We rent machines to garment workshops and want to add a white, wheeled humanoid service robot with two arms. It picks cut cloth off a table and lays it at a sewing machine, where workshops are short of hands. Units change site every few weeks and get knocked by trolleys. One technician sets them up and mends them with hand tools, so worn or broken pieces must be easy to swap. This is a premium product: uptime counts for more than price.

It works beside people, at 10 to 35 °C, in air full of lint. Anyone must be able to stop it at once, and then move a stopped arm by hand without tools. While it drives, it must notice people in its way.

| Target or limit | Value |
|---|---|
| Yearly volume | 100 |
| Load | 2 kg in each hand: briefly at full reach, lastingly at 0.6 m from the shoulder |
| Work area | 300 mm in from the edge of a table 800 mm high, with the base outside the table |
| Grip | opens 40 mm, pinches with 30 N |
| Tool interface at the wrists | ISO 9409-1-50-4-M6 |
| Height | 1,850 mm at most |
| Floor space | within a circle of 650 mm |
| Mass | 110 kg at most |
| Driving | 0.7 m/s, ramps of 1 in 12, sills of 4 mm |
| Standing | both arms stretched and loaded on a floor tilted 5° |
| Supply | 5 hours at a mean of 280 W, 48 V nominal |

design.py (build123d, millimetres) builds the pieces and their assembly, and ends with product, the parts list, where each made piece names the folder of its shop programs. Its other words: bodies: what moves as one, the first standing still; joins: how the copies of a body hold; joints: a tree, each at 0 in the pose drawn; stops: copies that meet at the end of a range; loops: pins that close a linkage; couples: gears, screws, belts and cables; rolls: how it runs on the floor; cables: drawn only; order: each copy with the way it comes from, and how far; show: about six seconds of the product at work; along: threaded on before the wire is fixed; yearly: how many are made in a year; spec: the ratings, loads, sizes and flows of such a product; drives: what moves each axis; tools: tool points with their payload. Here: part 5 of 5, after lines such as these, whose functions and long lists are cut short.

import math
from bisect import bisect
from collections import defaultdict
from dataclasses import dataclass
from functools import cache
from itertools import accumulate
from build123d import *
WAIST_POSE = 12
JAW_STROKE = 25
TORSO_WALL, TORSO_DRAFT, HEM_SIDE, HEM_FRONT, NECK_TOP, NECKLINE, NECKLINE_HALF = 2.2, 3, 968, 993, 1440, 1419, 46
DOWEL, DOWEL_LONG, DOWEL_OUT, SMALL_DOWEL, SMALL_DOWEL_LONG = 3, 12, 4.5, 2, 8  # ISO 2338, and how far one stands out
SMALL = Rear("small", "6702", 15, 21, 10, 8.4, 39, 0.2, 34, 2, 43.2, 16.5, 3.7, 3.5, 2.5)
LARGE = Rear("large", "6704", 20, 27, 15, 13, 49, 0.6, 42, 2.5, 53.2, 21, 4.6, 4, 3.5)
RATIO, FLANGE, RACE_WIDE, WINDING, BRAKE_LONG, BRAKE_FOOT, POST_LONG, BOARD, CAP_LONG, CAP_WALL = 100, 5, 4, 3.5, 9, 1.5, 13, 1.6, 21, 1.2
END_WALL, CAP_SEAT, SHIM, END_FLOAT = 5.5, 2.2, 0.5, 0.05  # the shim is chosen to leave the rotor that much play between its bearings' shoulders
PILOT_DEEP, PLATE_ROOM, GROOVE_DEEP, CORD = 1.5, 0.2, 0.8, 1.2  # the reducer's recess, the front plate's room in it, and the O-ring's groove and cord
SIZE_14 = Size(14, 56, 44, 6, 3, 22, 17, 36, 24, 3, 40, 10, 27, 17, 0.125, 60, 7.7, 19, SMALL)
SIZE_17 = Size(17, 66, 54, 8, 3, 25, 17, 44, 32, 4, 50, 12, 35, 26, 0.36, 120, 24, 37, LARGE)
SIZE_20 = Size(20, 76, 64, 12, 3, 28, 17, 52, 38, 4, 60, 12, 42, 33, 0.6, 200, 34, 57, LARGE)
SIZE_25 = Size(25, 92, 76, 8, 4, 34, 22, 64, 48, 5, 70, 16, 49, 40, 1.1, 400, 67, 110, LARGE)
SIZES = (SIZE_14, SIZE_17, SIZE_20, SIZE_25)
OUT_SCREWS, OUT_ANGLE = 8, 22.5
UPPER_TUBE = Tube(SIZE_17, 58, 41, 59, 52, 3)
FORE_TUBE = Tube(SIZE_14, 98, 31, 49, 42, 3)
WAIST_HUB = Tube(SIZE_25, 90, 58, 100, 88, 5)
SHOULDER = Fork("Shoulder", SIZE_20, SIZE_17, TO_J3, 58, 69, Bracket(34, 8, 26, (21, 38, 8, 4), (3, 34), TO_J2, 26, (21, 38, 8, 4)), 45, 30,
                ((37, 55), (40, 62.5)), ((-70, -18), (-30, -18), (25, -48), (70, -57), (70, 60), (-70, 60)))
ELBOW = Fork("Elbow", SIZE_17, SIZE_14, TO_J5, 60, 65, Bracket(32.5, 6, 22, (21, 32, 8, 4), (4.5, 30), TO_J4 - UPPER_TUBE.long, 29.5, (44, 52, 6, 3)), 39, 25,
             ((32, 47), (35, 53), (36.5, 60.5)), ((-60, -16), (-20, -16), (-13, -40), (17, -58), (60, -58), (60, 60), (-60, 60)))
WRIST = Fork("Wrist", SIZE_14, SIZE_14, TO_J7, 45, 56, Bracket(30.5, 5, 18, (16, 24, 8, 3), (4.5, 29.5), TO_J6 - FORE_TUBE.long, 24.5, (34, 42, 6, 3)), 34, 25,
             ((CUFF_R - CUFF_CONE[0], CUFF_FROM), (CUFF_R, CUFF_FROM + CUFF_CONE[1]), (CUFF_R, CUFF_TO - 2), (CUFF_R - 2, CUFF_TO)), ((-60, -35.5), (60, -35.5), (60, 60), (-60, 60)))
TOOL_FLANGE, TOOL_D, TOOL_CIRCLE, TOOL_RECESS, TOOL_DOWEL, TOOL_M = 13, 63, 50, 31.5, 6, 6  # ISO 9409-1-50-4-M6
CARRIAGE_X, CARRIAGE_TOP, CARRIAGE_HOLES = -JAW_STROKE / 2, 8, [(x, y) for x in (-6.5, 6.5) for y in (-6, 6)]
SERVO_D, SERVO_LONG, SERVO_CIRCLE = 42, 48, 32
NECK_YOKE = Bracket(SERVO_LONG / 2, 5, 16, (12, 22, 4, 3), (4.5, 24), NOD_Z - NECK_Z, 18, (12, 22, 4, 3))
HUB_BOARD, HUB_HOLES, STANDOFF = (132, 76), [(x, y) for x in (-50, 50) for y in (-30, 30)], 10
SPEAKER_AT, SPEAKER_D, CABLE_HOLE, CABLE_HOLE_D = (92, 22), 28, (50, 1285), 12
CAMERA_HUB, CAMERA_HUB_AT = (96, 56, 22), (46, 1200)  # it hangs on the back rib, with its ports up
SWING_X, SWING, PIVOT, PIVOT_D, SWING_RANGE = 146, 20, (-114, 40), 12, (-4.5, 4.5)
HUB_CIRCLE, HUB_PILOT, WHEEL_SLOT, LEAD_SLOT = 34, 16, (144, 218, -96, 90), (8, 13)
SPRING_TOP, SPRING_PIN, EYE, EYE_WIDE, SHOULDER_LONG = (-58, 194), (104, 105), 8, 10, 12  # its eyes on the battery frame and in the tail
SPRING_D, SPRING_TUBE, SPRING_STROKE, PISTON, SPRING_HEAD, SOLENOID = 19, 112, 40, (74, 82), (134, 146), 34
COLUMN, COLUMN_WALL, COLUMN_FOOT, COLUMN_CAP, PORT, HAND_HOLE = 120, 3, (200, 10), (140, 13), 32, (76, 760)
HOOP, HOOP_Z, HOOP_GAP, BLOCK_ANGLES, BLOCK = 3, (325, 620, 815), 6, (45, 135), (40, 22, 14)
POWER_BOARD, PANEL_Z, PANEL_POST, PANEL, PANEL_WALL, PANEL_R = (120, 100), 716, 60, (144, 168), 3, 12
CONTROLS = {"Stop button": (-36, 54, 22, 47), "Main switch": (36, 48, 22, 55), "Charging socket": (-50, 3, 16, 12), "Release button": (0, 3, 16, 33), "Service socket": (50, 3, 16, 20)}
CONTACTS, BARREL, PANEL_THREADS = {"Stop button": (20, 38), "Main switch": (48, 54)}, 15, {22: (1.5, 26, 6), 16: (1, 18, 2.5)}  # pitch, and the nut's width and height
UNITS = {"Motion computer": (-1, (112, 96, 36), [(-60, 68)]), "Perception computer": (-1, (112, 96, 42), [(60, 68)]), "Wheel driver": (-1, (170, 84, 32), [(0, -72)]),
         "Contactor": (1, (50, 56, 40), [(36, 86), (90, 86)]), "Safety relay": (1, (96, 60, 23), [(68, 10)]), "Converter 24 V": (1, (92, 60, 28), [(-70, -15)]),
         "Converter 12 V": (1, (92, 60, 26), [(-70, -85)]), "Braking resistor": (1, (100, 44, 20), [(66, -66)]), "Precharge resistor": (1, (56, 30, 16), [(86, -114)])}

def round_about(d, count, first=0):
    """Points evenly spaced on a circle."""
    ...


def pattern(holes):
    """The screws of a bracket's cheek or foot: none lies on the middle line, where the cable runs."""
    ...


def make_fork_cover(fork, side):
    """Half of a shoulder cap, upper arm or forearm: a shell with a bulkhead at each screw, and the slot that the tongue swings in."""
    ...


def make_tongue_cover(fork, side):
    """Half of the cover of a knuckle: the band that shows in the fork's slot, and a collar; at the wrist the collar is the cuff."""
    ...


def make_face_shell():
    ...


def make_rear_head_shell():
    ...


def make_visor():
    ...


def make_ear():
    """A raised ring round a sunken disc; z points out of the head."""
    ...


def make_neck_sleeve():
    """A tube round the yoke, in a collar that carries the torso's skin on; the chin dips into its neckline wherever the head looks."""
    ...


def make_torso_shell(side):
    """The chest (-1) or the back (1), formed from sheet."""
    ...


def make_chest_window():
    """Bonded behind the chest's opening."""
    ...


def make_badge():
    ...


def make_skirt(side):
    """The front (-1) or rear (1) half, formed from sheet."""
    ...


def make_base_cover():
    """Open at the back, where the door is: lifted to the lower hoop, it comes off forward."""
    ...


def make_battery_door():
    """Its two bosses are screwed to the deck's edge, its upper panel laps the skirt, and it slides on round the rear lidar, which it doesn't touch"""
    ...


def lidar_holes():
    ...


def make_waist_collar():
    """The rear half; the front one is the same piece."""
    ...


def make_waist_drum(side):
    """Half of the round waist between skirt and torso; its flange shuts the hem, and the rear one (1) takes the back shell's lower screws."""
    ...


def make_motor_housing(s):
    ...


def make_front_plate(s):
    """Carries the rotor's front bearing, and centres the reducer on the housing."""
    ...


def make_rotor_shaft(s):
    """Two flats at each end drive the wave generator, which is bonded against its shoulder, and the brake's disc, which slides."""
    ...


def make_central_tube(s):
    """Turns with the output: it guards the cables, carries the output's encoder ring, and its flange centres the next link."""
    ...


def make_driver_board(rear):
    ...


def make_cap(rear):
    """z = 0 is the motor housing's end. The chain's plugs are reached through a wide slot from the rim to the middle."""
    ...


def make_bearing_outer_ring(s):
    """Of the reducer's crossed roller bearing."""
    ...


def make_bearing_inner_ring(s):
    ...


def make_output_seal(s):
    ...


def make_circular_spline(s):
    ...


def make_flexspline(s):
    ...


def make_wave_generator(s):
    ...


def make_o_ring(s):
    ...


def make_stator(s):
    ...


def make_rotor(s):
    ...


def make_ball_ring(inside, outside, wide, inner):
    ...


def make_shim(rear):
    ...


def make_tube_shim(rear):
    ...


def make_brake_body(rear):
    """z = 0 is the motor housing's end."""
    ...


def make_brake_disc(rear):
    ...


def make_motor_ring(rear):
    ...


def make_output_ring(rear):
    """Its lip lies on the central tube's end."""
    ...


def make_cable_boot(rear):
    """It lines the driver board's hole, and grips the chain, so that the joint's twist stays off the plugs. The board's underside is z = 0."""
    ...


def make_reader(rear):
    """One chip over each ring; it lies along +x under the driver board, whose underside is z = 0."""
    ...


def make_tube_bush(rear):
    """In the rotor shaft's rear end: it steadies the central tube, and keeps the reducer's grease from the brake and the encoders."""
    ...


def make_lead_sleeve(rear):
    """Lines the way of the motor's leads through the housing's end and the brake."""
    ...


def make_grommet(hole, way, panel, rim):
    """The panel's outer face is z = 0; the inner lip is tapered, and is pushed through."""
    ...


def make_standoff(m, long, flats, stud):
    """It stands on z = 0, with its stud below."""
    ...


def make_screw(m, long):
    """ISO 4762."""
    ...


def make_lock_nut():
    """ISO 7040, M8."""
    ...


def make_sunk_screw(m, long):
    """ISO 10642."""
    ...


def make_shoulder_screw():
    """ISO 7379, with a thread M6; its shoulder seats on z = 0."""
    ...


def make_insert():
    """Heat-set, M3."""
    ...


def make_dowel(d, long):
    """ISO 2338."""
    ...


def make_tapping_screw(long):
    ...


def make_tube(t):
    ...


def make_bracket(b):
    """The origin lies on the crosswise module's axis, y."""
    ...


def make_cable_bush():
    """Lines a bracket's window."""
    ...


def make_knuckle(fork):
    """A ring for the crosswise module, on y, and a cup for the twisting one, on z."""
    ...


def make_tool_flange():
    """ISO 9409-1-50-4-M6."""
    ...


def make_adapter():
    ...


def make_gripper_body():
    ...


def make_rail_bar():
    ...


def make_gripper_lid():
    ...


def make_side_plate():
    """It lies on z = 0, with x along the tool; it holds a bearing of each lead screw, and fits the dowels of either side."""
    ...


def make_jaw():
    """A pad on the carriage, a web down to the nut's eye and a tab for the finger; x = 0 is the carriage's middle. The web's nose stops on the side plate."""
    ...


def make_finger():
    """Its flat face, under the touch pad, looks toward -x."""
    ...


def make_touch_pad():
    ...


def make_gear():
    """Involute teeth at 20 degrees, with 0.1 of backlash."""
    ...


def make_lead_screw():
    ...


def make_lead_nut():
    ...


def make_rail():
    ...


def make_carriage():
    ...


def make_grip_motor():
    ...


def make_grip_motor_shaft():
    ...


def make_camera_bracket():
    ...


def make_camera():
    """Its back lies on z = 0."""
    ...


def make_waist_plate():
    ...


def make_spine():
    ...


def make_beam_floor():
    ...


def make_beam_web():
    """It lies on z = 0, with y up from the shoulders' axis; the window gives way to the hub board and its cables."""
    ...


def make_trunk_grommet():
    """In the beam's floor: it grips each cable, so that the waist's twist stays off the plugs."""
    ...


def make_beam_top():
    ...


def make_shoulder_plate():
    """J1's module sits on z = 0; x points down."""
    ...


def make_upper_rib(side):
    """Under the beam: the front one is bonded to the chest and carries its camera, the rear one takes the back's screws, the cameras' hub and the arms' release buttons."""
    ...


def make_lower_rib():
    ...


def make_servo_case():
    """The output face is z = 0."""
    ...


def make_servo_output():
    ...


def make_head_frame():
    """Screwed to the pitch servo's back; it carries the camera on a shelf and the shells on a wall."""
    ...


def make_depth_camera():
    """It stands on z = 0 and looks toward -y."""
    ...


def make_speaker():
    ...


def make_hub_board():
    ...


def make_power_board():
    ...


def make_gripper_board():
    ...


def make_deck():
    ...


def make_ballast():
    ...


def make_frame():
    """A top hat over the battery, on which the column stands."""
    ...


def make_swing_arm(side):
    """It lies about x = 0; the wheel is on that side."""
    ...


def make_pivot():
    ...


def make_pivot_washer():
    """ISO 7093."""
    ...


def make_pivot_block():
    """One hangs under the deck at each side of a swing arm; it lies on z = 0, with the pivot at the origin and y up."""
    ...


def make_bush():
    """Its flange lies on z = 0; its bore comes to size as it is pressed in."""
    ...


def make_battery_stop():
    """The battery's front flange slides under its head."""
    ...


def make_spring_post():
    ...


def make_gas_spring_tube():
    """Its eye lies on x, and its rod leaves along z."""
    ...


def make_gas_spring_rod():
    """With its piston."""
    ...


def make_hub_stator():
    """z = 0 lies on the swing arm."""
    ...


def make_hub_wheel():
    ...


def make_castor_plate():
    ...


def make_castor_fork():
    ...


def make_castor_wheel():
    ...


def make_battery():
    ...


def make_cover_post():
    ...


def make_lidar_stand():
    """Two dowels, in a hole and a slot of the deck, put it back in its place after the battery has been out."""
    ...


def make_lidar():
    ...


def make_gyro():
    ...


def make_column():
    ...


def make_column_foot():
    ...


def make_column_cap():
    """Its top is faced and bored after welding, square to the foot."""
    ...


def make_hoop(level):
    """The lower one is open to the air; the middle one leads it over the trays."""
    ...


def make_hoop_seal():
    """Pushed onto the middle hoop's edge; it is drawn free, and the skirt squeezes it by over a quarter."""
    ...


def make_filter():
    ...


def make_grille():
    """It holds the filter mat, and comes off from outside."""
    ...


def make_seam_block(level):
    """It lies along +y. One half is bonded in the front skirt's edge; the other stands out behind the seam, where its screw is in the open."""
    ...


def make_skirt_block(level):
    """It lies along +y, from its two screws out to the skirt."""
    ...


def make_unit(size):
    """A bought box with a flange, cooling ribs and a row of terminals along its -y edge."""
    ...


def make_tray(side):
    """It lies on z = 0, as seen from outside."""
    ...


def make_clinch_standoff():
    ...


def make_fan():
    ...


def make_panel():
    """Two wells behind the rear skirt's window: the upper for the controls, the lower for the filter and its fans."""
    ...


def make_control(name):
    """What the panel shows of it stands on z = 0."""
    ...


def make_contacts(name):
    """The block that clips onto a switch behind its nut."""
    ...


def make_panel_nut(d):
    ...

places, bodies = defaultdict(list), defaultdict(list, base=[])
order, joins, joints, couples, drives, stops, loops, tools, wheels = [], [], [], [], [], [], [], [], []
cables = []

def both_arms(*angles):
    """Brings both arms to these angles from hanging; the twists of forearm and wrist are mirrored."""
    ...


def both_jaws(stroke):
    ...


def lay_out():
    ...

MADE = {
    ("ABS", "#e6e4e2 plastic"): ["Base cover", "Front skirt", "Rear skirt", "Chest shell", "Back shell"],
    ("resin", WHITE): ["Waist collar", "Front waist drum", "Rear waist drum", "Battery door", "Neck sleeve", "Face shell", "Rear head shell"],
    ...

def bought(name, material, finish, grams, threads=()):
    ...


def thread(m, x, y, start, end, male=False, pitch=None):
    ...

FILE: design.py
def piece_list():
    pieces = {name: {"folder": name.lower().replace(" ", "_"), "material": material, "finish": finish} for (material, finish), names in MADE.items() for name in names}
    for s, (outer, inner, spline, cup, wave, stator, rotor) in zip(SIZES, ((95, 65, 75, 12, 28, 62, 16), (150, 90, 100, 20, 38, 105, 36), (215, 130, 130, 30, 52, 160, 50), (420, 200, 190, 52, 75, 275, 74))):
        n, gear = s.number, f"strain wave reducer, hollow cup unit {s.number} with crossed roller output bearing and lip seal, {RATIO} to 1, {s.rated} N m"
        motor = f"frameless torque motor {s.motor} x {s.stack}, bore {s.rotor}, {s.torque} N m, 48 V {s.watts} W"
        pieces |= {f"Output bearing outer ring {n}": bought(gear, "bearing steel", "grey steel", outer), f"Circular spline {n}": bought(gear, "ductile iron", "grey steel", spline),
                   f"Output bearing inner ring {n}": bought(gear, "bearing steel", "bright steel", inner, [thread(s.out_m, x, y, 0, -9.5) for x, y in round_about(s.out_circle, OUT_SCREWS, OUT_ANGLE)]),
                   f"Flexspline {n}": bought(gear, "alloy steel", "bright steel", cup), f"Wave generator {n}": bought(gear, "bearing steel", "bright steel", wave),
                   f"Output seal {n}": bought(gear, "rubber NBR", "black rubber", 2), f"O-ring {n}": {"bought": f"ORING {s.o_ring}x{CORD}"},
                   f"Stator {n}": bought(motor, "electrical steel and copper", "copper", stator), f"Rotor {n}": bought(motor, "steel and neodymium", "nickel", rotor)}
    for r, k in ((SMALL, 1), (LARGE, 1.6)):
        brake, bearing = f"slim spring-applied brake {r.brake_torque} N m, 24 V 4.8 W, held at 10 V, with a floating disc that slides on a shaft of {r.hub} with two flats, {r.brake} x {BRAKE_LONG}", f"sealed ball bearing {r.bearing}-2RS, {r.shaft} x {r.race} x {RACE_WIDE}"
        encoder = f"dual absolute encoder kit, 17 bit, 3.3 V: two concentric multi-pole nonius rings on push-on hubs for {r.tube} and {r.ring_seat:g}, and their reading head"
        pieces |= {f"Brake {r.name}": bought(brake, "mild steel S235", "zinc steel", round(42 * k)), f"Brake disc {r.name}": bought(brake, "steel hub with linings", "black linings", round(7 * k)),
                   f"Bearing {r.bearing} inner ring": bought(bearing, "bearing steel", "bright steel", 1.4 * k), f"Bearing {r.bearing} outer ring": bought(bearing, "bearing steel", "bright steel", 2.2 * k),
                   f"Bearing shim {r.name}": bought(f"shim ring for bearing {r.bearing}, {SHIM} thick, from a set in steps of 0.02", "steel", "bright steel", 0.3),
                   f"Tube shim {r.name}": bought(f"shim ring {r.tube + 0.6} x {r.tube + 5.8}, {SHIM} thick, from a set of 0.1 to 1 in steps of 0.05", "steel", "bright steel", 0.4 * k),
                   f"Cable boot {r.name}": bought(f"slit strain relief grommet, hole {r.way + 1}, cable {r.bundle}, wall {BOARD}", "silicone rubber", "black rubber", 0.2 * k) | {"flexible": True},
                   f"Motor encoder ring {r.name}": bought(encoder, "ferrite on a PA66 hub", "black", round(3 * k)), f"Output encoder ring {r.name}": bought(encoder, "ferrite on a PA66 hub", "black", k),
                   f"Encoder reader {r.name}": bought(encoder, "FR4 with tinned copper pads", "black", 0.3),
                   f"Lead sleeve {r.name}": bought(f"silicone sleeving {r.lead + 0.1:.1f} x 0.3, 14.5 long", "silicone rubber", "white rubber", 0.1),
                   f"Tube bush {r.name}": bought(f"polymer sleeve bearing {r.tube} x {r.tube + 1} x 6", "acetal (POM)", "grey plastic", 0.15),
                   f"Board post {r.name}": bought(f"male-female hexagon standoff M{r.post_m} x {POST_LONG}, brass", "brass", "brass", k,
                                                  [thread(r.post_m, 0, 0, 0, -5 if r is SMALL else -6, True), thread(r.post_m, 0, 0, POST_LONG, POST_LONG - 6)])}
    screw_set, rail = "lead screw Tr5 x 1 with machined ends and a bronze nut", "profile rail and carriage miniature 7, long, 58 long, 1.37 kN"
    grip, castor = "brushless gear motor 16 x 45 with Hall sensors, 48 V 10 W, 0.06 N m, 1500 rpm", "plate castor with a 50 x 20 rubber wheel, 70 high, trail 18, holes 48 x 48 in a plate 60 x 60, 40 kg"
    hub, servo = "hub motor wheel 140 x 44 with encoder and parking brake, 48 V 150 W, 6 N m", "hollow servo actuator with planetary gearbox 36 to 1, 48 V 20 W, 2 N m"
    spring = f"locking gas spring {EYE}/{SPRING_D}, stroke {SPRING_STROKE}, 150 N, rigid to 1500 N when shut, with a solenoid release 24 V 5 W"
    pieces |= {
        "Gas spring tube": bought(spring, "steel, painted", "black", 95), "Gas spring rod": bought(spring, "steel and copper", "zinc steel", 140), "Insert M3": {"bought": "INSERT M3x5"},
        "Shoulder screw": bought("shoulder screw 8 x 12, M6, ISO 7379, 12.9", "alloy steel 12.9", "blackened steel", 11.9, [thread(6, 0, 0, 0, -11, True)]),
        "Standoff M4x60": bought("male-female hexagon standoff M4 x 60, steel", "steel", "zinc steel", 19, [thread(4, 0, 0, 0, -6, True), thread(4, 0, 0, PANEL_POST, PANEL_POST - 6)]),
        "Lead screw": bought(screw_set, "stainless steel", "bright steel", 8), "Lead nut": bought(screw_set, "bronze", "bronze", 2.5),
        "Rail": bought(rail, "stainless steel", "bright steel", 13), "Carriage": bought(rail, "stainless steel", "blackened steel", 15, [thread(2, x, y, CARRIAGE_TOP, CARRIAGE_TOP - 2.5) for x, y in CARRIAGE_HOLES]),
        "Gripper motor": bought(grip, "steel and copper", "black", 46), "Gripper motor shaft": bought(grip, "steel", "bright steel", 1.4),
        "Bearing 683 inner ring": bought("ball bearing 683, 3 x 7 x 3", "bearing steel", "bright steel", 0.1), "Bearing 683 outer ring": bought("ball bearing 683, 3 x 7 x 3", "bearing steel", "bright steel", 0.3),
        "Touch pad": bought("self-adhesive force-sensing resistor pad 12 x 29 with polyurethane skin, 3.3 V", "polyurethane", "#f39a1e rubber", 0.5), "Clinch standoff": {"bought": "STANDOFF M3x10"},
        "Camera": bought("short-range depth camera 42 x 42 x 23, USB 5 V 1.6 W", "aluminium", "black", 60, [thread(3, x, 0, 0, 5) for x in (-10, 10)]),
        "Head camera": bought("depth camera 90 x 25 x 25, USB 5 V 3 W", "aluminium", "dark grey", 72, [thread(3, x, 0, 0, 6) for x in (-17, 17)]),
        "Neck servo case": bought(servo, "aluminium and steel", "black", 190, [thread(3, x, y, -SERVO_LONG, 7 - SERVO_LONG) for x, y in round_about(SERVO_CIRCLE, 4, 45)]),
        "Neck servo output": bought(servo, "steel", "bright steel", 45, [thread(3, x, y, 0, -7) for x, y in pattern(NECK_YOKE.cheek_holes)]),
        "Speaker": bought("flat speaker, 28 across and 5 high, 8 ohm 0.5 W", "steel", "black", 6),
        "Castor plate": bought(castor, "steel", "zinc steel", 86), "Castor fork": bought(castor, "steel", "zinc steel", 93), "Castor wheel": bought(castor, "polypropylene with a rubber tread", "grey rubber", 35),
        "Hub motor stator": bought(hub, "steel and copper", "grey steel", 1400, [thread(5, x, y, 0, 12) for x, y in round_about(HUB_CIRCLE, 4, 45)]),
        "Hub motor wheel": bought(hub, "aluminium with a polyurethane tyre", "black rubber", 1200),
        "Pivot bush": bought("flanged composite bush 12 x 14 x 9, flange 20", "mild steel strip with sintered bronze and PTFE lining", "tin-plated steel", 4), "Lock nut M8": {"bought": "ISO7040 M8"},
        "Pivot washer": bought("large washer ISO 7093 M6", "steel", "zinc steel", 2.8), "Hoop seal": bought(f"self-adhesive foam edge seal for a {HOOP} mm plate", "foam", "black rubber", 12),
        "Lint filter": bought("washable filter mat G2, 144 x 70 x 5", "foam", "dark grey rubber", 2), "Trunk grommet": bought("slit multi-cable grommet for a 32 mm hole", "rubber", "black rubber", 8),
        "Column grommet": bought("push-fit grommet, hole 32, bore 25, wall 3", "rubber", "black rubber", 4) | {"flexible": True},
        "Cable grommet": bought("push-fit grommet, hole 12, bore 8, wall 2.2", "rubber", "black rubber", 0.8) | {"flexible": True},
        "Battery": bought("lithium iron phosphate pack 48 V 36 Ah, 15 cells in series, with protection board, thermistor, fuse and a separate charge port", "cells in a steel case", "#28406e paint", 16500),
        "Lidar": bought("2D lidar 50 x 22, 270 degrees, with a switching output for its protective field, 12 V 2 W", "plastic", "black plastic", 70, [thread(3, x, 0, 0, 7) for x, _ in lidar_holes()]),
        "Inertial sensor": bought("inertial sensor, six axes, 12 V 0.3 W", "aluminium", "black", 20), "Fan": bought("axial fan 60 x 60 x 25 with closed corners, 24 V 2 W", "plastic", "black plastic", 64),
        "Standoff M3x10": bought("male-female hexagon standoff M3 x 10, brass", "brass", "brass", 2, [thread(3, 0, 0, 0, -6, True), thread(3, 0, 0, STANDOFF, STANDOFF - 6)])}
    for name, sold_as, finish, grams in (
            ("Motion computer", "fanless motion controller with three CAN ports, Ethernet and a line output, 12 V 20 W", "black", 520), ("Perception computer", "embedded vision computer with USB 3 and two Ethernet ports, 12 V 45 W", "dark grey", 700),
            ("Wheel driver", "two-channel hub motor servo driver, 48 V 2 x 15 A, with four 24 V outputs for brakes and valves, and a torque-off input", "black", 430), ("Contactor", "DC contactor 48 V 50 A with a mirror contact, coil 24 V 3 W", "black plastic", 170),
            ("Safety relay", "two-channel safety relay with eight inputs, force-guided contacts and a delayed output, 24 V 2 W", "yellow plastic", 160), ("Converter 24 V", "DC converter 48 to 24 V, 6 A", "aluminium", 240),
            ("Converter 12 V", "DC converter 48 to 12 V, 12 A", "aluminium", 240), ("Braking resistor", "braking resistor 10 ohm 100 W, aluminium clad, with a thermal switch", "gold", 150),
            ("Precharge resistor", "precharge resistor 10 ohm 25 W, aluminium clad", "gold", 20), ("Camera hub", "industrial USB 3 hub, four ports of 5 V 0.9 A, powered, 24 V 20 W", "black", 140)):
        pieces[name] = bought(sold_as, "aluminium", finish, grams)
    for name, sold_as, finish, grams in (
            ("Stop button", "mushroom emergency stop for a 22.3 hole, head 40, turn to release, with two NC contacts", "red plastic", 28), ("Main switch", "lockable rotary isolator for a 22.3 hole, two poles, 60 V DC 63 A", "black plastic", 45),
            ("Release button", "momentary stainless button for a 16.3 hole, with two NO contacts, 5 A", "stainless steel", 15), ("Charging socket", "round three-pin charging socket for a 16.3 hole, 125 V 7 A", "nickel", 10),
            ("Service socket", "M12 Ethernet socket for a 16.3 hole", "nickel", 15)):
        d = CONTROLS[name][2]
        pitch, _, high = PANEL_THREADS[d]
        pieces[name] = bought(sold_as, "plastic and brass", finish, grams, [thread(d, 0, 0, 0, -12, True, pitch)])
        pieces[f"Panel nut M{d}"] = bought(f"panel nut M{d} x {pitch}", "brass", "nickel", 0.8 * high, [thread(d, 0, 0, 0, high, False, pitch)])
        if name in CONTACTS:
            pieces[f"{name} contacts"] = bought(sold_as, "plastic and brass", "grey plastic", 120 if name == "Main switch" else 28)
    for start, standard in (("Screw ", "ISO4762 "), ("Sunk screw ", "ISO10642 "), ("Tapping screw ", "TAPPING "), ("Dowel ", "ISO2338 ")):
        pieces |= {name: {"bought": name.replace(start, standard)} for name in places if name.startswith(start)}
    return pieces


if __name__ == "__main__":
    lay_out()
    assembly = Compound(children=[
        *[place * make_deck() for place in places["Deck"]],  # Deck
        *[place * make_frame() for place in places["Battery frame"]],  # Battery frame
        *[place * make_ballast() for place in places["Ballast"]],  # Ballast
        *[place * make_castor_wheel() for place in places["Castor wheel"]],  # Castor wheel
        *[place * make_castor_plate() for place in places["Castor plate"]],  # Castor plate
        *[place * make_castor_fork() for place in places["Castor fork"]],  # Castor fork
        *[place * make_swing_arm(-1) for place in places["Swing arm right"]],  # Swing arm right
        *[place * make_bush() for place in places["Pivot bush"]],  # Pivot bush
        *[place * make_hub_stator() for place in places["Hub motor stator"]],  # Hub motor stator
        *[place * make_hub_wheel() for place in places["Hub motor wheel"]],  # Hub motor wheel
        *[place * make_pivot() for place in places["Pivot pin"]],  # Pivot pin
        *[place * make_pivot_washer() for place in places["Pivot washer"]],  # Pivot washer
        *[place * make_pivot_block() for place in places["Pivot block"]],  # Pivot block
        *[place * make_gas_spring_tube() for place in places["Gas spring tube"]],  # Gas spring tube
        *[place * make_gas_spring_rod() for place in places["Gas spring rod"]],  # Gas spring rod
        *[place * make_shoulder_screw() for place in places["Shoulder screw"]],  # Shoulder screw
        *[place * make_spring_post() for place in places["Spring post"]],  # Spring post
        *[place * make_swing_arm(1) for place in places["Swing arm left"]],  # Swing arm left
        *[place * make_battery_stop() for place in places["Battery stop"]],  # Battery stop
        *[place * make_gyro() for place in places["Inertial sensor"]],  # Inertial sensor
        *[place * make_base_cover() for place in places["Base cover"]],  # Base cover
        *[place * make_cover_post() for place in places["Cover post"]],  # Cover post
        *[place * make_lidar() for place in places["Lidar"]],  # Lidar
        *[place * make_lidar_stand() for place in places["Lidar stand"]],  # Lidar stand
        *[place * make_column() for place in places["Column"]],  # Column
        *[place * make_hoop(1) for place in places["Middle hoop"]],  # Middle hoop
        *[place * make_hoop(2) for place in places["Upper hoop"]],  # Upper hoop
        *[place * make_hoop(0) for place in places["Lower hoop"]],  # Lower hoop
        *[place * make_column_foot() for place in places["Column foot"]],  # Column foot
        *[place * make_column_cap() for place in places["Column cap"]],  # Column cap
        *[place * make_lock_nut() for place in places["Lock nut M8"]],  # Lock nut M8
        *[place * make_grommet(PORT, 25, COLUMN_WALL, 3) for place in places["Column grommet"]],  # Column grommet
        *[place * make_tray(-1) for place in places["Computer tray"]],  # Computer tray
        *[place * make_unit(UNITS["Motion computer"][1]) for place in places["Motion computer"]],  # Motion computer
        *[place * make_unit(UNITS["Perception computer"][1]) for place in places["Perception computer"]],  # Perception computer
        *[place * make_unit(UNITS["Wheel driver"][1]) for place in places["Wheel driver"]],  # Wheel driver
        *[place * make_tray(1) for place in places["Power tray"]],  # Power tray
        *[place * make_unit(UNITS["Contactor"][1]) for place in places["Contactor"]],  # Contactor
        *[place * make_unit(UNITS["Safety relay"][1]) for place in places["Safety relay"]],  # Safety relay
        *[place * make_unit(UNITS["Converter 24 V"][1]) for place in places["Converter 24 V"]],  # Converter 24 V
        *[place * make_unit(UNITS["Converter 12 V"][1]) for place in places["Converter 12 V"]],  # Converter 12 V
        *[place * make_unit(UNITS["Braking resistor"][1]) for place in places["Braking resistor"]],  # Braking resistor
        *[place * make_unit(UNITS["Precharge resistor"][1]) for place in places["Precharge resistor"]],  # Precharge resistor
        *[place * make_clinch_standoff() for place in places["Clinch standoff"]],  # Clinch standoff
        *[place * make_power_board() for place in places["Power board"]],  # Power board
        *[place * make_fan() for place in places["Fan"]],  # Fan
        *[place * make_hoop_seal() for place in places["Hoop seal"]],  # Hoop seal
        *[place * make_motor_housing(SIZE_25) for place in places["Motor housing 25"]],  # Motor housing 25
        *[place * make_stator(SIZE_25) for place in places["Stator 25"]],  # Stator 25
        *[place * make_shim(LARGE) for place in places["Bearing shim large"]],  # Bearing shim large
        *[place * make_rotor_shaft(SIZE_25) for place in places["Rotor shaft 25"]],  # Rotor shaft 25
        *[place * make_tube_bush(LARGE) for place in places["Tube bush large"]],  # Tube bush large
        *[place * make_rotor(SIZE_25) for place in places["Rotor 25"]],  # Rotor 25
        *[place * make_ball_ring(LARGE.shaft, LARGE.race, RACE_WIDE, True) for place in places["Bearing 6704 inner ring"]],  # Bearing 6704 inner ring
        *[place * make_ball_ring(LARGE.shaft, LARGE.race, RACE_WIDE, False) for place in places["Bearing 6704 outer ring"]],  # Bearing 6704 outer ring
        *[place * make_front_plate(SIZE_25) for place in places["Front plate 25"]],  # Front plate 25
        *[place * make_o_ring(SIZE_25) for place in places["O-ring 25"]],  # O-ring 25
        *[place * make_bearing_inner_ring(SIZE_25) for place in places["Output bearing inner ring 25"]],  # Output bearing inner ring 25
        *[place * make_flexspline(SIZE_25) for place in places["Flexspline 25"]],  # Flexspline 25
        *[place * make_wave_generator(SIZE_25) for place in places["Wave generator 25"]],  # Wave generator 25
        *[place * make_bearing_outer_ring(SIZE_25) for place in places["Output bearing outer ring 25"]],  # Output bearing outer ring 25
        *[place * make_circular_spline(SIZE_25) for place in places["Circular spline 25"]],  # Circular spline 25
        *[place * make_output_seal(SIZE_25) for place in places["Output seal 25"]],  # Output seal 25
        *[place * make_brake_disc(LARGE) for place in places["Brake disc large"]],  # Brake disc large

        *[place * make_brake_body(LARGE) for place in places["Brake large"]],  # Brake large
        *[place * make_lead_sleeve(LARGE) for place in places["Lead sleeve large"]],  # Lead sleeve large
        *[place * make_lead_sleeve(SMALL) for place in places["Lead sleeve small"]],  # Lead sleeve small
        *[place * make_standoff(2.5, POST_LONG, 5, 6) for place in places["Board post large"]],  # Board post large
        *[place * make_central_tube(SIZE_25) for place in places["Central tube 25"]],  # Central tube 25
        *[place * make_tube_shim(LARGE) for place in places["Tube shim large"]],  # Tube shim large
        *[place * make_motor_ring(LARGE) for place in places["Motor encoder ring large"]],  # Motor encoder ring large
        *[place * make_output_ring(LARGE) for place in places["Output encoder ring large"]],  # Output encoder ring large
        *[place * make_driver_board(LARGE) for place in places["Driver board large"]],  # Driver board large
        *[place * make_cable_boot(LARGE) for place in places["Cable boot large"]],  # Cable boot large
        *[place * make_reader(LARGE) for place in places["Encoder reader large"]],  # Encoder reader large
        *[place * make_cap(LARGE) for place in places["Module cap large"]],  # Module cap large
        *[place * make_tube(WAIST_HUB) for place in places["Waist hub"]],  # Waist hub
        *[place * make_waist_plate() for place in places["Waist plate"]],  # Waist plate
        *[place * make_spine() for place in places["Spine"]],  # Spine
        *[place * make_waist_drum(-1) for place in places["Front waist drum"]],  # Front waist drum
        *[place * make_waist_drum(1) for place in places["Rear waist drum"]],  # Rear waist drum
        *[place * make_speaker() for place in places["Speaker"]],  # Speaker
        *[place * make_waist_collar() for place in places["Waist collar"]],  # Waist collar
        *[place * make_beam_floor() for place in places["Beam floor"]],  # Beam floor
        *[place * make_trunk_grommet() for place in places["Trunk grommet"]],  # Trunk grommet
        *[place * make_standoff(3, STANDOFF, 5.5, 6) for place in places["Standoff M3x10"]],  # Standoff M3x10
        *[place * make_hub_board() for place in places["Hub board"]],  # Hub board
        *[place * make_shoulder_plate() for place in places["Shoulder plate"]],  # Shoulder plate
        *[place * make_beam_top() for place in places["Beam top"]],  # Beam top
        *[place * make_beam_web() for place in places["Beam web"]],  # Beam web
        *[place * make_servo_case() for place in places["Neck servo case"]],  # Neck servo case
        *[place * make_servo_output() for place in places["Neck servo output"]],  # Neck servo output
        *[place * make_motor_housing(SIZE_20) for place in places["Motor housing 20"]],  # Motor housing 20
        *[place * make_stator(SIZE_20) for place in places["Stator 20"]],  # Stator 20
        *[place * make_rotor_shaft(SIZE_20) for place in places["Rotor shaft 20"]],  # Rotor shaft 20
        *[place * make_rotor(SIZE_20) for place in places["Rotor 20"]],  # Rotor 20
        *[place * make_front_plate(SIZE_20) for place in places["Front plate 20"]],  # Front plate 20
        *[place * make_o_ring(SIZE_20) for place in places["O-ring 20"]],  # O-ring 20
        *[place * make_bearing_inner_ring(SIZE_20) for place in places["Output bearing inner ring 20"]],  # Output bearing inner ring 20
        *[place * make_flexspline(SIZE_20) for place in places["Flexspline 20"]],  # Flexspline 20
        *[place * make_wave_generator(SIZE_20) for place in places["Wave generator 20"]],  # Wave generator 20
        *[place * make_bearing_outer_ring(SIZE_20) for place in places["Output bearing outer ring 20"]],  # Output bearing outer ring 20
        *[place * make_circular_spline(SIZE_20) for place in places["Circular spline 20"]],  # Circular spline 20
        *[place * make_output_seal(SIZE_20) for place in places["Output seal 20"]],  # Output seal 20
        *[place * make_central_tube(SIZE_20) for place in places["Central tube 20"]],  # Central tube 20
        *[place * make_bracket(SHOULDER.bracket) for place in places["Shoulder bracket"]],  # Shoulder bracket
        *[place * make_cable_bush() for place in places["Cable bush"]],  # Cable bush
        *[place * make_knuckle(SHOULDER) for place in places["Shoulder knuckle"]],  # Shoulder knuckle
        *[place * make_motor_housing(SIZE_17) for place in places["Motor housing 17"]],  # Motor housing 17
        *[place * make_stator(SIZE_17) for place in places["Stator 17"]],  # Stator 17
        *[place * make_rotor_shaft(SIZE_17) for place in places["Rotor shaft 17"]],  # Rotor shaft 17
        *[place * make_rotor(SIZE_17) for place in places["Rotor 17"]],  # Rotor 17
        *[place * make_front_plate(SIZE_17) for place in places["Front plate 17"]],  # Front plate 17
        *[place * make_o_ring(SIZE_17) for place in places["O-ring 17"]],  # O-ring 17
        *[place * make_bearing_inner_ring(SIZE_17) for place in places["Output bearing inner ring 17"]],  # Output bearing inner ring 17
        *[place * make_flexspline(SIZE_17) for place in places["Flexspline 17"]],  # Flexspline 17
        *[place * make_wave_generator(SIZE_17) for place in places["Wave generator 17"]],  # Wave generator 17
        *[place * make_bearing_outer_ring(SIZE_17) for place in places["Output bearing outer ring 17"]],  # Output bearing outer ring 17
        *[place * make_circular_spline(SIZE_17) for place in places["Circular spline 17"]],  # Circular spline 17
        *[place * make_output_seal(SIZE_17) for place in places["Output seal 17"]],  # Output seal 17
        *[place * make_central_tube(SIZE_17) for place in places["Central tube 17"]],  # Central tube 17
        *[place * make_tongue_cover(SHOULDER, 1) for place in places["Shoulder tongue cover"]],  # Shoulder tongue cover
        *[place * make_fork_cover(SHOULDER, 1) for place in places["Shoulder cap drive side"]],  # Shoulder cap drive side
        *[place * make_fork_cover(SHOULDER, -1) for place in places["Shoulder cap free side"]],  # Shoulder cap free side
        *[place * make_tube(UPPER_TUBE) for place in places["Upper arm tube"]],  # Upper arm tube
        *[place * make_bracket(ELBOW.bracket) for place in places["Elbow bracket"]],  # Elbow bracket
        *[place * make_knuckle(ELBOW) for place in places["Elbow knuckle"]],  # Elbow knuckle
        *[place * make_motor_housing(SIZE_14) for place in places["Motor housing 14"]],  # Motor housing 14
        *[place * make_stator(SIZE_14) for place in places["Stator 14"]],  # Stator 14
        *[place * make_shim(SMALL) for place in places["Bearing shim small"]],  # Bearing shim small
        *[place * make_rotor_shaft(SIZE_14) for place in places["Rotor shaft 14"]],  # Rotor shaft 14
        *[place * make_tube_bush(SMALL) for place in places["Tube bush small"]],  # Tube bush small
        *[place * make_rotor(SIZE_14) for place in places["Rotor 14"]],  # Rotor 14
        *[place * make_ball_ring(SMALL.shaft, SMALL.race, RACE_WIDE, True) for place in places["Bearing 6702 inner ring"]],  # Bearing 6702 inner ring
        *[place * make_ball_ring(SMALL.shaft, SMALL.race, RACE_WIDE, False) for place in places["Bearing 6702 outer ring"]],  # Bearing 6702 outer ring
        *[place * make_front_plate(SIZE_14) for place in places["Front plate 14"]],  # Front plate 14
        *[place * make_o_ring(SIZE_14) for place in places["O-ring 14"]],  # O-ring 14
        *[place * make_bearing_inner_ring(SIZE_14) for place in places["Output bearing inner ring 14"]],  # Output bearing inner ring 14
        *[place * make_flexspline(SIZE_14) for place in places["Flexspline 14"]],  # Flexspline 14
        *[place * make_wave_generator(SIZE_14) for place in places["Wave generator 14"]],  # Wave generator 14
        *[place * make_bearing_outer_ring(SIZE_14) for place in places["Output bearing outer ring 14"]],  # Output bearing outer ring 14
        *[place * make_circular_spline(SIZE_14) for place in places["Circular spline 14"]],  # Circular spline 14
        *[place * make_output_seal(SIZE_14) for place in places["Output seal 14"]],  # Output seal 14
        *[place * make_brake_disc(SMALL) for place in places["Brake disc small"]],  # Brake disc small
        *[place * make_brake_body(SMALL) for place in places["Brake small"]],  # Brake small
        *[place * make_standoff(2, POST_LONG, 4, 5) for place in places["Board post small"]],  # Board post small
        *[place * make_central_tube(SIZE_14) for place in places["Central tube 14"]],  # Central tube 14
        *[place * make_tube_shim(SMALL) for place in places["Tube shim small"]],  # Tube shim small
        *[place * make_motor_ring(SMALL) for place in places["Motor encoder ring small"]],  # Motor encoder ring small
        *[place * make_output_ring(SMALL) for place in places["Output encoder ring small"]],  # Output encoder ring small
        *[place * make_driver_board(SMALL) for place in places["Driver board small"]],  # Driver board small
        *[place * make_cable_boot(SMALL) for place in places["Cable boot small"]],  # Cable boot small
        *[place * make_reader(SMALL) for place in places["Encoder reader small"]],  # Encoder reader small
        *[place * make_cap(SMALL) for place in places["Module cap small"]],  # Module cap small
        *[place * make_tongue_cover(ELBOW, 1) for place in places["Elbow tongue cover"]],  # Elbow tongue cover
        *[place * make_fork_cover(ELBOW, 1) for place in places["Upper arm cover drive side"]],  # Upper arm cover drive side
        *[place * make_fork_cover(ELBOW, -1) for place in places["Upper arm cover free side"]],  # Upper arm cover free side
        *[place * make_tube(FORE_TUBE) for place in places["Forearm tube"]],  # Forearm tube
        *[place * make_bracket(WRIST.bracket) for place in places["Wrist bracket"]],  # Wrist bracket
        *[place * make_knuckle(WRIST) for place in places["Wrist knuckle"]],  # Wrist knuckle
        *[place * make_tongue_cover(WRIST, 1) for place in places["Wrist tongue cover"]],  # Wrist tongue cover
        *[place * make_fork_cover(WRIST, 1) for place in places["Forearm cover drive side"]],  # Forearm cover drive side
        *[place * make_fork_cover(WRIST, -1) for place in places["Forearm cover free side"]],  # Forearm cover free side
        *[place * make_tool_flange() for place in places["Tool flange"]],  # Tool flange
        *[place * make_adapter() for place in places["Gripper adapter"]],  # Gripper adapter
        *[place * make_gripper_body() for place in places["Gripper body"]],  # Gripper body
        *[place * make_grip_motor() for place in places["Gripper motor"]],  # Gripper motor
        *[place * make_grip_motor_shaft() for place in places["Gripper motor shaft"]],  # Gripper motor shaft
        *[place * make_gripper_board() for place in places["Gripper board"]],  # Gripper board
        *[place * make_gear() for place in places["Gripper gear"]],  # Gripper gear
        *[place * make_rail() for place in places["Rail"]],  # Rail
        *[place * make_carriage() for place in places["Carriage"]],  # Carriage
        *[place * make_lead_screw() for place in places["Lead screw"]],  # Lead screw
        *[place * make_lead_nut() for place in places["Lead nut"]],  # Lead nut
        *[place * make_jaw() for place in places["Jaw"]],  # Jaw
        *[place * make_rail_bar() for place in places["Rail bar"]],  # Rail bar
        *[place * make_ball_ring(3, 7, 3, True) for place in places["Bearing 683 inner ring"]],  # Bearing 683 inner ring
        *[place * make_ball_ring(3, 7, 3, False) for place in places["Bearing 683 outer ring"]],  # Bearing 683 outer ring
        *[place * make_side_plate() for place in places["Gripper side plate"]],  # Gripper side plate
        *[place * make_finger() for place in places["Finger"]],  # Finger
        *[place * make_touch_pad() for place in places["Touch pad"]],  # Touch pad
        *[place * make_gripper_lid() for place in places["Gripper lid"]],  # Gripper lid
        *[place * make_camera_bracket() for place in places["Camera bracket"]],  # Camera bracket
        *[place * make_camera() for place in places["Camera"]],  # Camera
        *[place * make_bracket(NECK_YOKE) for place in places["Neck yoke"]],  # Neck yoke
        *[place * make_neck_sleeve() for place in places["Neck sleeve"]],  # Neck sleeve
        *[place * make_head_frame() for place in places["Head frame"]],  # Head frame
        *[place * make_depth_camera() for place in places["Head camera"]],  # Head camera
        *[place * make_face_shell() for place in places["Face shell"]],  # Face shell
        *[place * make_visor() for place in places["Visor"]],  # Visor
        *[place * make_ear() for place in places["Ear"]],  # Ear
        *[place * make_rear_head_shell() for place in places["Rear head shell"]],  # Rear head shell
        *[place * make_torso_shell(-1) for place in places["Chest shell"]],  # Chest shell
        *[place * make_chest_window() for place in places["Chest window"]],  # Chest window
        *[place * make_badge() for place in places["Badge"]],  # Badge
        *[place * make_lower_rib() for place in places["Lower chest rib"]],  # Lower chest rib
        *[place * make_upper_rib(-1) for place in places["Upper chest rib"]],  # Upper chest rib
        *[place * make_upper_rib(1) for place in places["Back rib"]],  # Back rib
        *[place * make_unit(CAMERA_HUB) for place in places["Camera hub"]],  # Camera hub
        *[place * make_torso_shell(1) for place in places["Back shell"]],  # Back shell
        *[place * make_grommet(CABLE_HOLE_D, 8, TORSO_WALL, 2) for place in places["Cable grommet"]],  # Cable grommet
        *[place * make_skirt(-1) for place in places["Front skirt"]],  # Front skirt
        *[place * make_skirt_block(0) for place in places["Lower skirt block"]],  # Lower skirt block
        *[place * make_skirt_block(2) for place in places["Upper skirt block"]],  # Upper skirt block
        *[place * make_seam_block(0) for place in places["Lower seam block"]],  # Lower seam block
        *[place * make_seam_block(2) for place in places["Upper seam block"]],  # Upper seam block
        *[place * make_battery() for place in places["Battery"]],  # Battery
        *[place * make_battery_door() for place in places["Battery door"]],  # Battery door
        *[place * make_skirt(1) for place in places["Rear skirt"]],  # Rear skirt
        *[place * make_panel() for place in places["Rear panel"]],  # Rear panel
        *[place * make_filter() for place in places["Lint filter"]],  # Lint filter
        *[place * make_grille() for place in places["Filter grille"]],  # Filter grille
        *[place * make_insert() for place in places["Insert M3"]],  # Insert M3
        *[place * make_standoff(4, PANEL_POST, 7, 6) for place in places["Standoff M4x60"]],  # Standoff M4x60
        *[place * make_control("Stop button") for place in places["Stop button"]],  # Stop button
        *[place * make_panel_nut(22) for place in places["Panel nut M22"]],  # Panel nut M22
        *[place * make_contacts("Stop button") for place in places["Stop button contacts"]],  # Stop button contacts
        *[place * make_control("Main switch") for place in places["Main switch"]],  # Main switch
        *[place * make_contacts("Main switch") for place in places["Main switch contacts"]],  # Main switch contacts
        *[place * make_control("Release button") for place in places["Release button"]],  # Release button
        *[place * make_panel_nut(16) for place in places["Panel nut M16"]],  # Panel nut M16
        *[place * make_control("Charging socket") for place in places["Charging socket"]],  # Charging socket
        *[place * make_control("Service socket") for place in places["Service socket"]],  # Service socket
        *[place * make_screw(6, 25) for place in places["Screw M6x25"]],  # Screw M6x25
        *[place * make_screw(6, 10) for place in places["Screw M6x10"]],  # Screw M6x10
        *[place * make_screw(5, 25) for place in places["Screw M5x25"]],  # Screw M5x25
        *[place * make_screw(6, 16) for place in places["Screw M6x16"]],  # Screw M6x16
        *[place * make_screw(6, 20) for place in places["Screw M6x20"]],  # Screw M6x20
        *[place * make_screw(3, 10) for place in places["Screw M3x10"]],  # Screw M3x10
        *[place * make_screw(3, 8) for place in places["Screw M3x8"]],  # Screw M3x8
        *[place * make_tapping_screw(19) for place in places["Tapping screw 2.9x19"]],  # Tapping screw 2.9x19
        *[place * make_screw(8, 25) for place in places["Screw M8x25"]],  # Screw M8x25
        *[place * make_screw(3, 6) for place in places["Screw M3x6"]],  # Screw M3x6
        *[place * make_screw(3, 30) for place in places["Screw M3x30"]],  # Screw M3x30
        *[place * make_tapping_screw(32) for place in places["Tapping screw 2.9x32"]],  # Tapping screw 2.9x32
        *[place * make_screw(2.5, 8) for place in places["Screw M2.5x8"]],  # Screw M2.5x8
        *[place * make_screw(4, 35) for place in places["Screw M4x35"]],  # Screw M4x35
        *[place * make_screw(5, 16) for place in places["Screw M5x16"]],  # Screw M5x16
        *[place * make_screw(4, 10) for place in places["Screw M4x10"]],  # Screw M4x10
        *[place * make_tapping_screw(13) for place in places["Tapping screw 2.9x13"]],  # Tapping screw 2.9x13
        *[place * make_screw(5, 20) for place in places["Screw M5x20"]],  # Screw M5x20
        *[place * make_screw(3, 12) for place in places["Screw M3x12"]],  # Screw M3x12
        *[place * make_sunk_screw(5, 16) for place in places["Sunk screw M5x16"]],  # Sunk screw M5x16
        *[place * make_screw(4, 16) for place in places["Screw M4x16"]],  # Screw M4x16
        *[place * make_screw(3, 16) for place in places["Screw M3x16"]],  # Screw M3x16
        *[place * make_screw(2, 8) for place in places["Screw M2x8"]],  # Screw M2x8
        *[place * make_screw(4, 12) for place in places["Screw M4x12"]],  # Screw M4x12
        *[place * make_sunk_screw(6, 16) for place in places["Sunk screw M6x16"]],  # Sunk screw M6x16
        *[place * make_screw(2, 6) for place in places["Screw M2x6"]],  # Screw M2x6
        *[place * make_screw(4, 20) for place in places["Screw M4x20"]],  # Screw M4x20
        *[place * make_screw(4, 25) for place in places["Screw M4x25"]],  # Screw M4x25
        *[place * make_screw(4, 8) for place in places["Screw M4x8"]],  # Screw M4x8
        *[place * make_screw(4, 70) for place in places["Screw M4x70"]],  # Screw M4x70
        *[place * make_screw(2.5, 20) for place in places["Screw M2.5x20"]],  # Screw M2.5x20
        *[place * make_screw(2.5, 25) for place in places["Screw M2.5x25"]],  # Screw M2.5x25
        *[place * make_dowel(SMALL_DOWEL, SMALL_DOWEL_LONG) for place in places["Dowel 2x8"]],  # Dowel 2x8
        *[place * make_dowel(DOWEL, DOWEL_LONG) for place in places["Dowel 3x12"]],  # Dowel 3x12
        *[place * make_dowel(TOOL_DOWEL, DOWEL_LONG) for place in places["Dowel 6x12"]],  # Dowel 6x12
        *[place * make_dowel(EYE, SWING) for place in places["Dowel 8x20"]],  # Dowel 8x20
    ])

product = {
    "name": "Wheeled two-arm garment humanoid",
    "yearly": 100,
    "pieces": piece_list(),
    "bodies": bodies,
    "joins": joins,
    "joints": joints,
    "stops": stops,
    "couples": couples,
    "loops": loops,
    "drives": drives,
    "tools": tools,
    "rolls": {"along": [0, -1, 0], "wheels": wheels},
    "cables": cables,
    "order": order,
    "show": [
        {"move": {"roll": 250, "waist": -WAIST_POSE, "neck pitch": 15, **both_arms(20, 18, 12, 88, 0, -30, 0), **both_jaws(JAW_STROKE)}, "seconds": 1.8},
        {"move": {"neck pitch": 22, **both_arms(32, 14, 18, 52, 0, -55, 0)}, "seconds": 1},
        {"move": both_jaws(0), "seconds": 0.6},
        {"move": {"waist": 30, "neck yaw": 20, "neck pitch": 0, **both_arms(28, 22, 14, 84, 25, -40, 30)}, "seconds": 1.4},
        {"move": {"neck yaw": 0, "neck pitch": 22, **both_arms(40, 14, 18, 45, 0, -50, 0), **both_jaws(15)}, "seconds": 1.2},
    ],
    "spec": {"grams": 86000, "volts": 48, "watts": 280, "run_hours": 5},
}
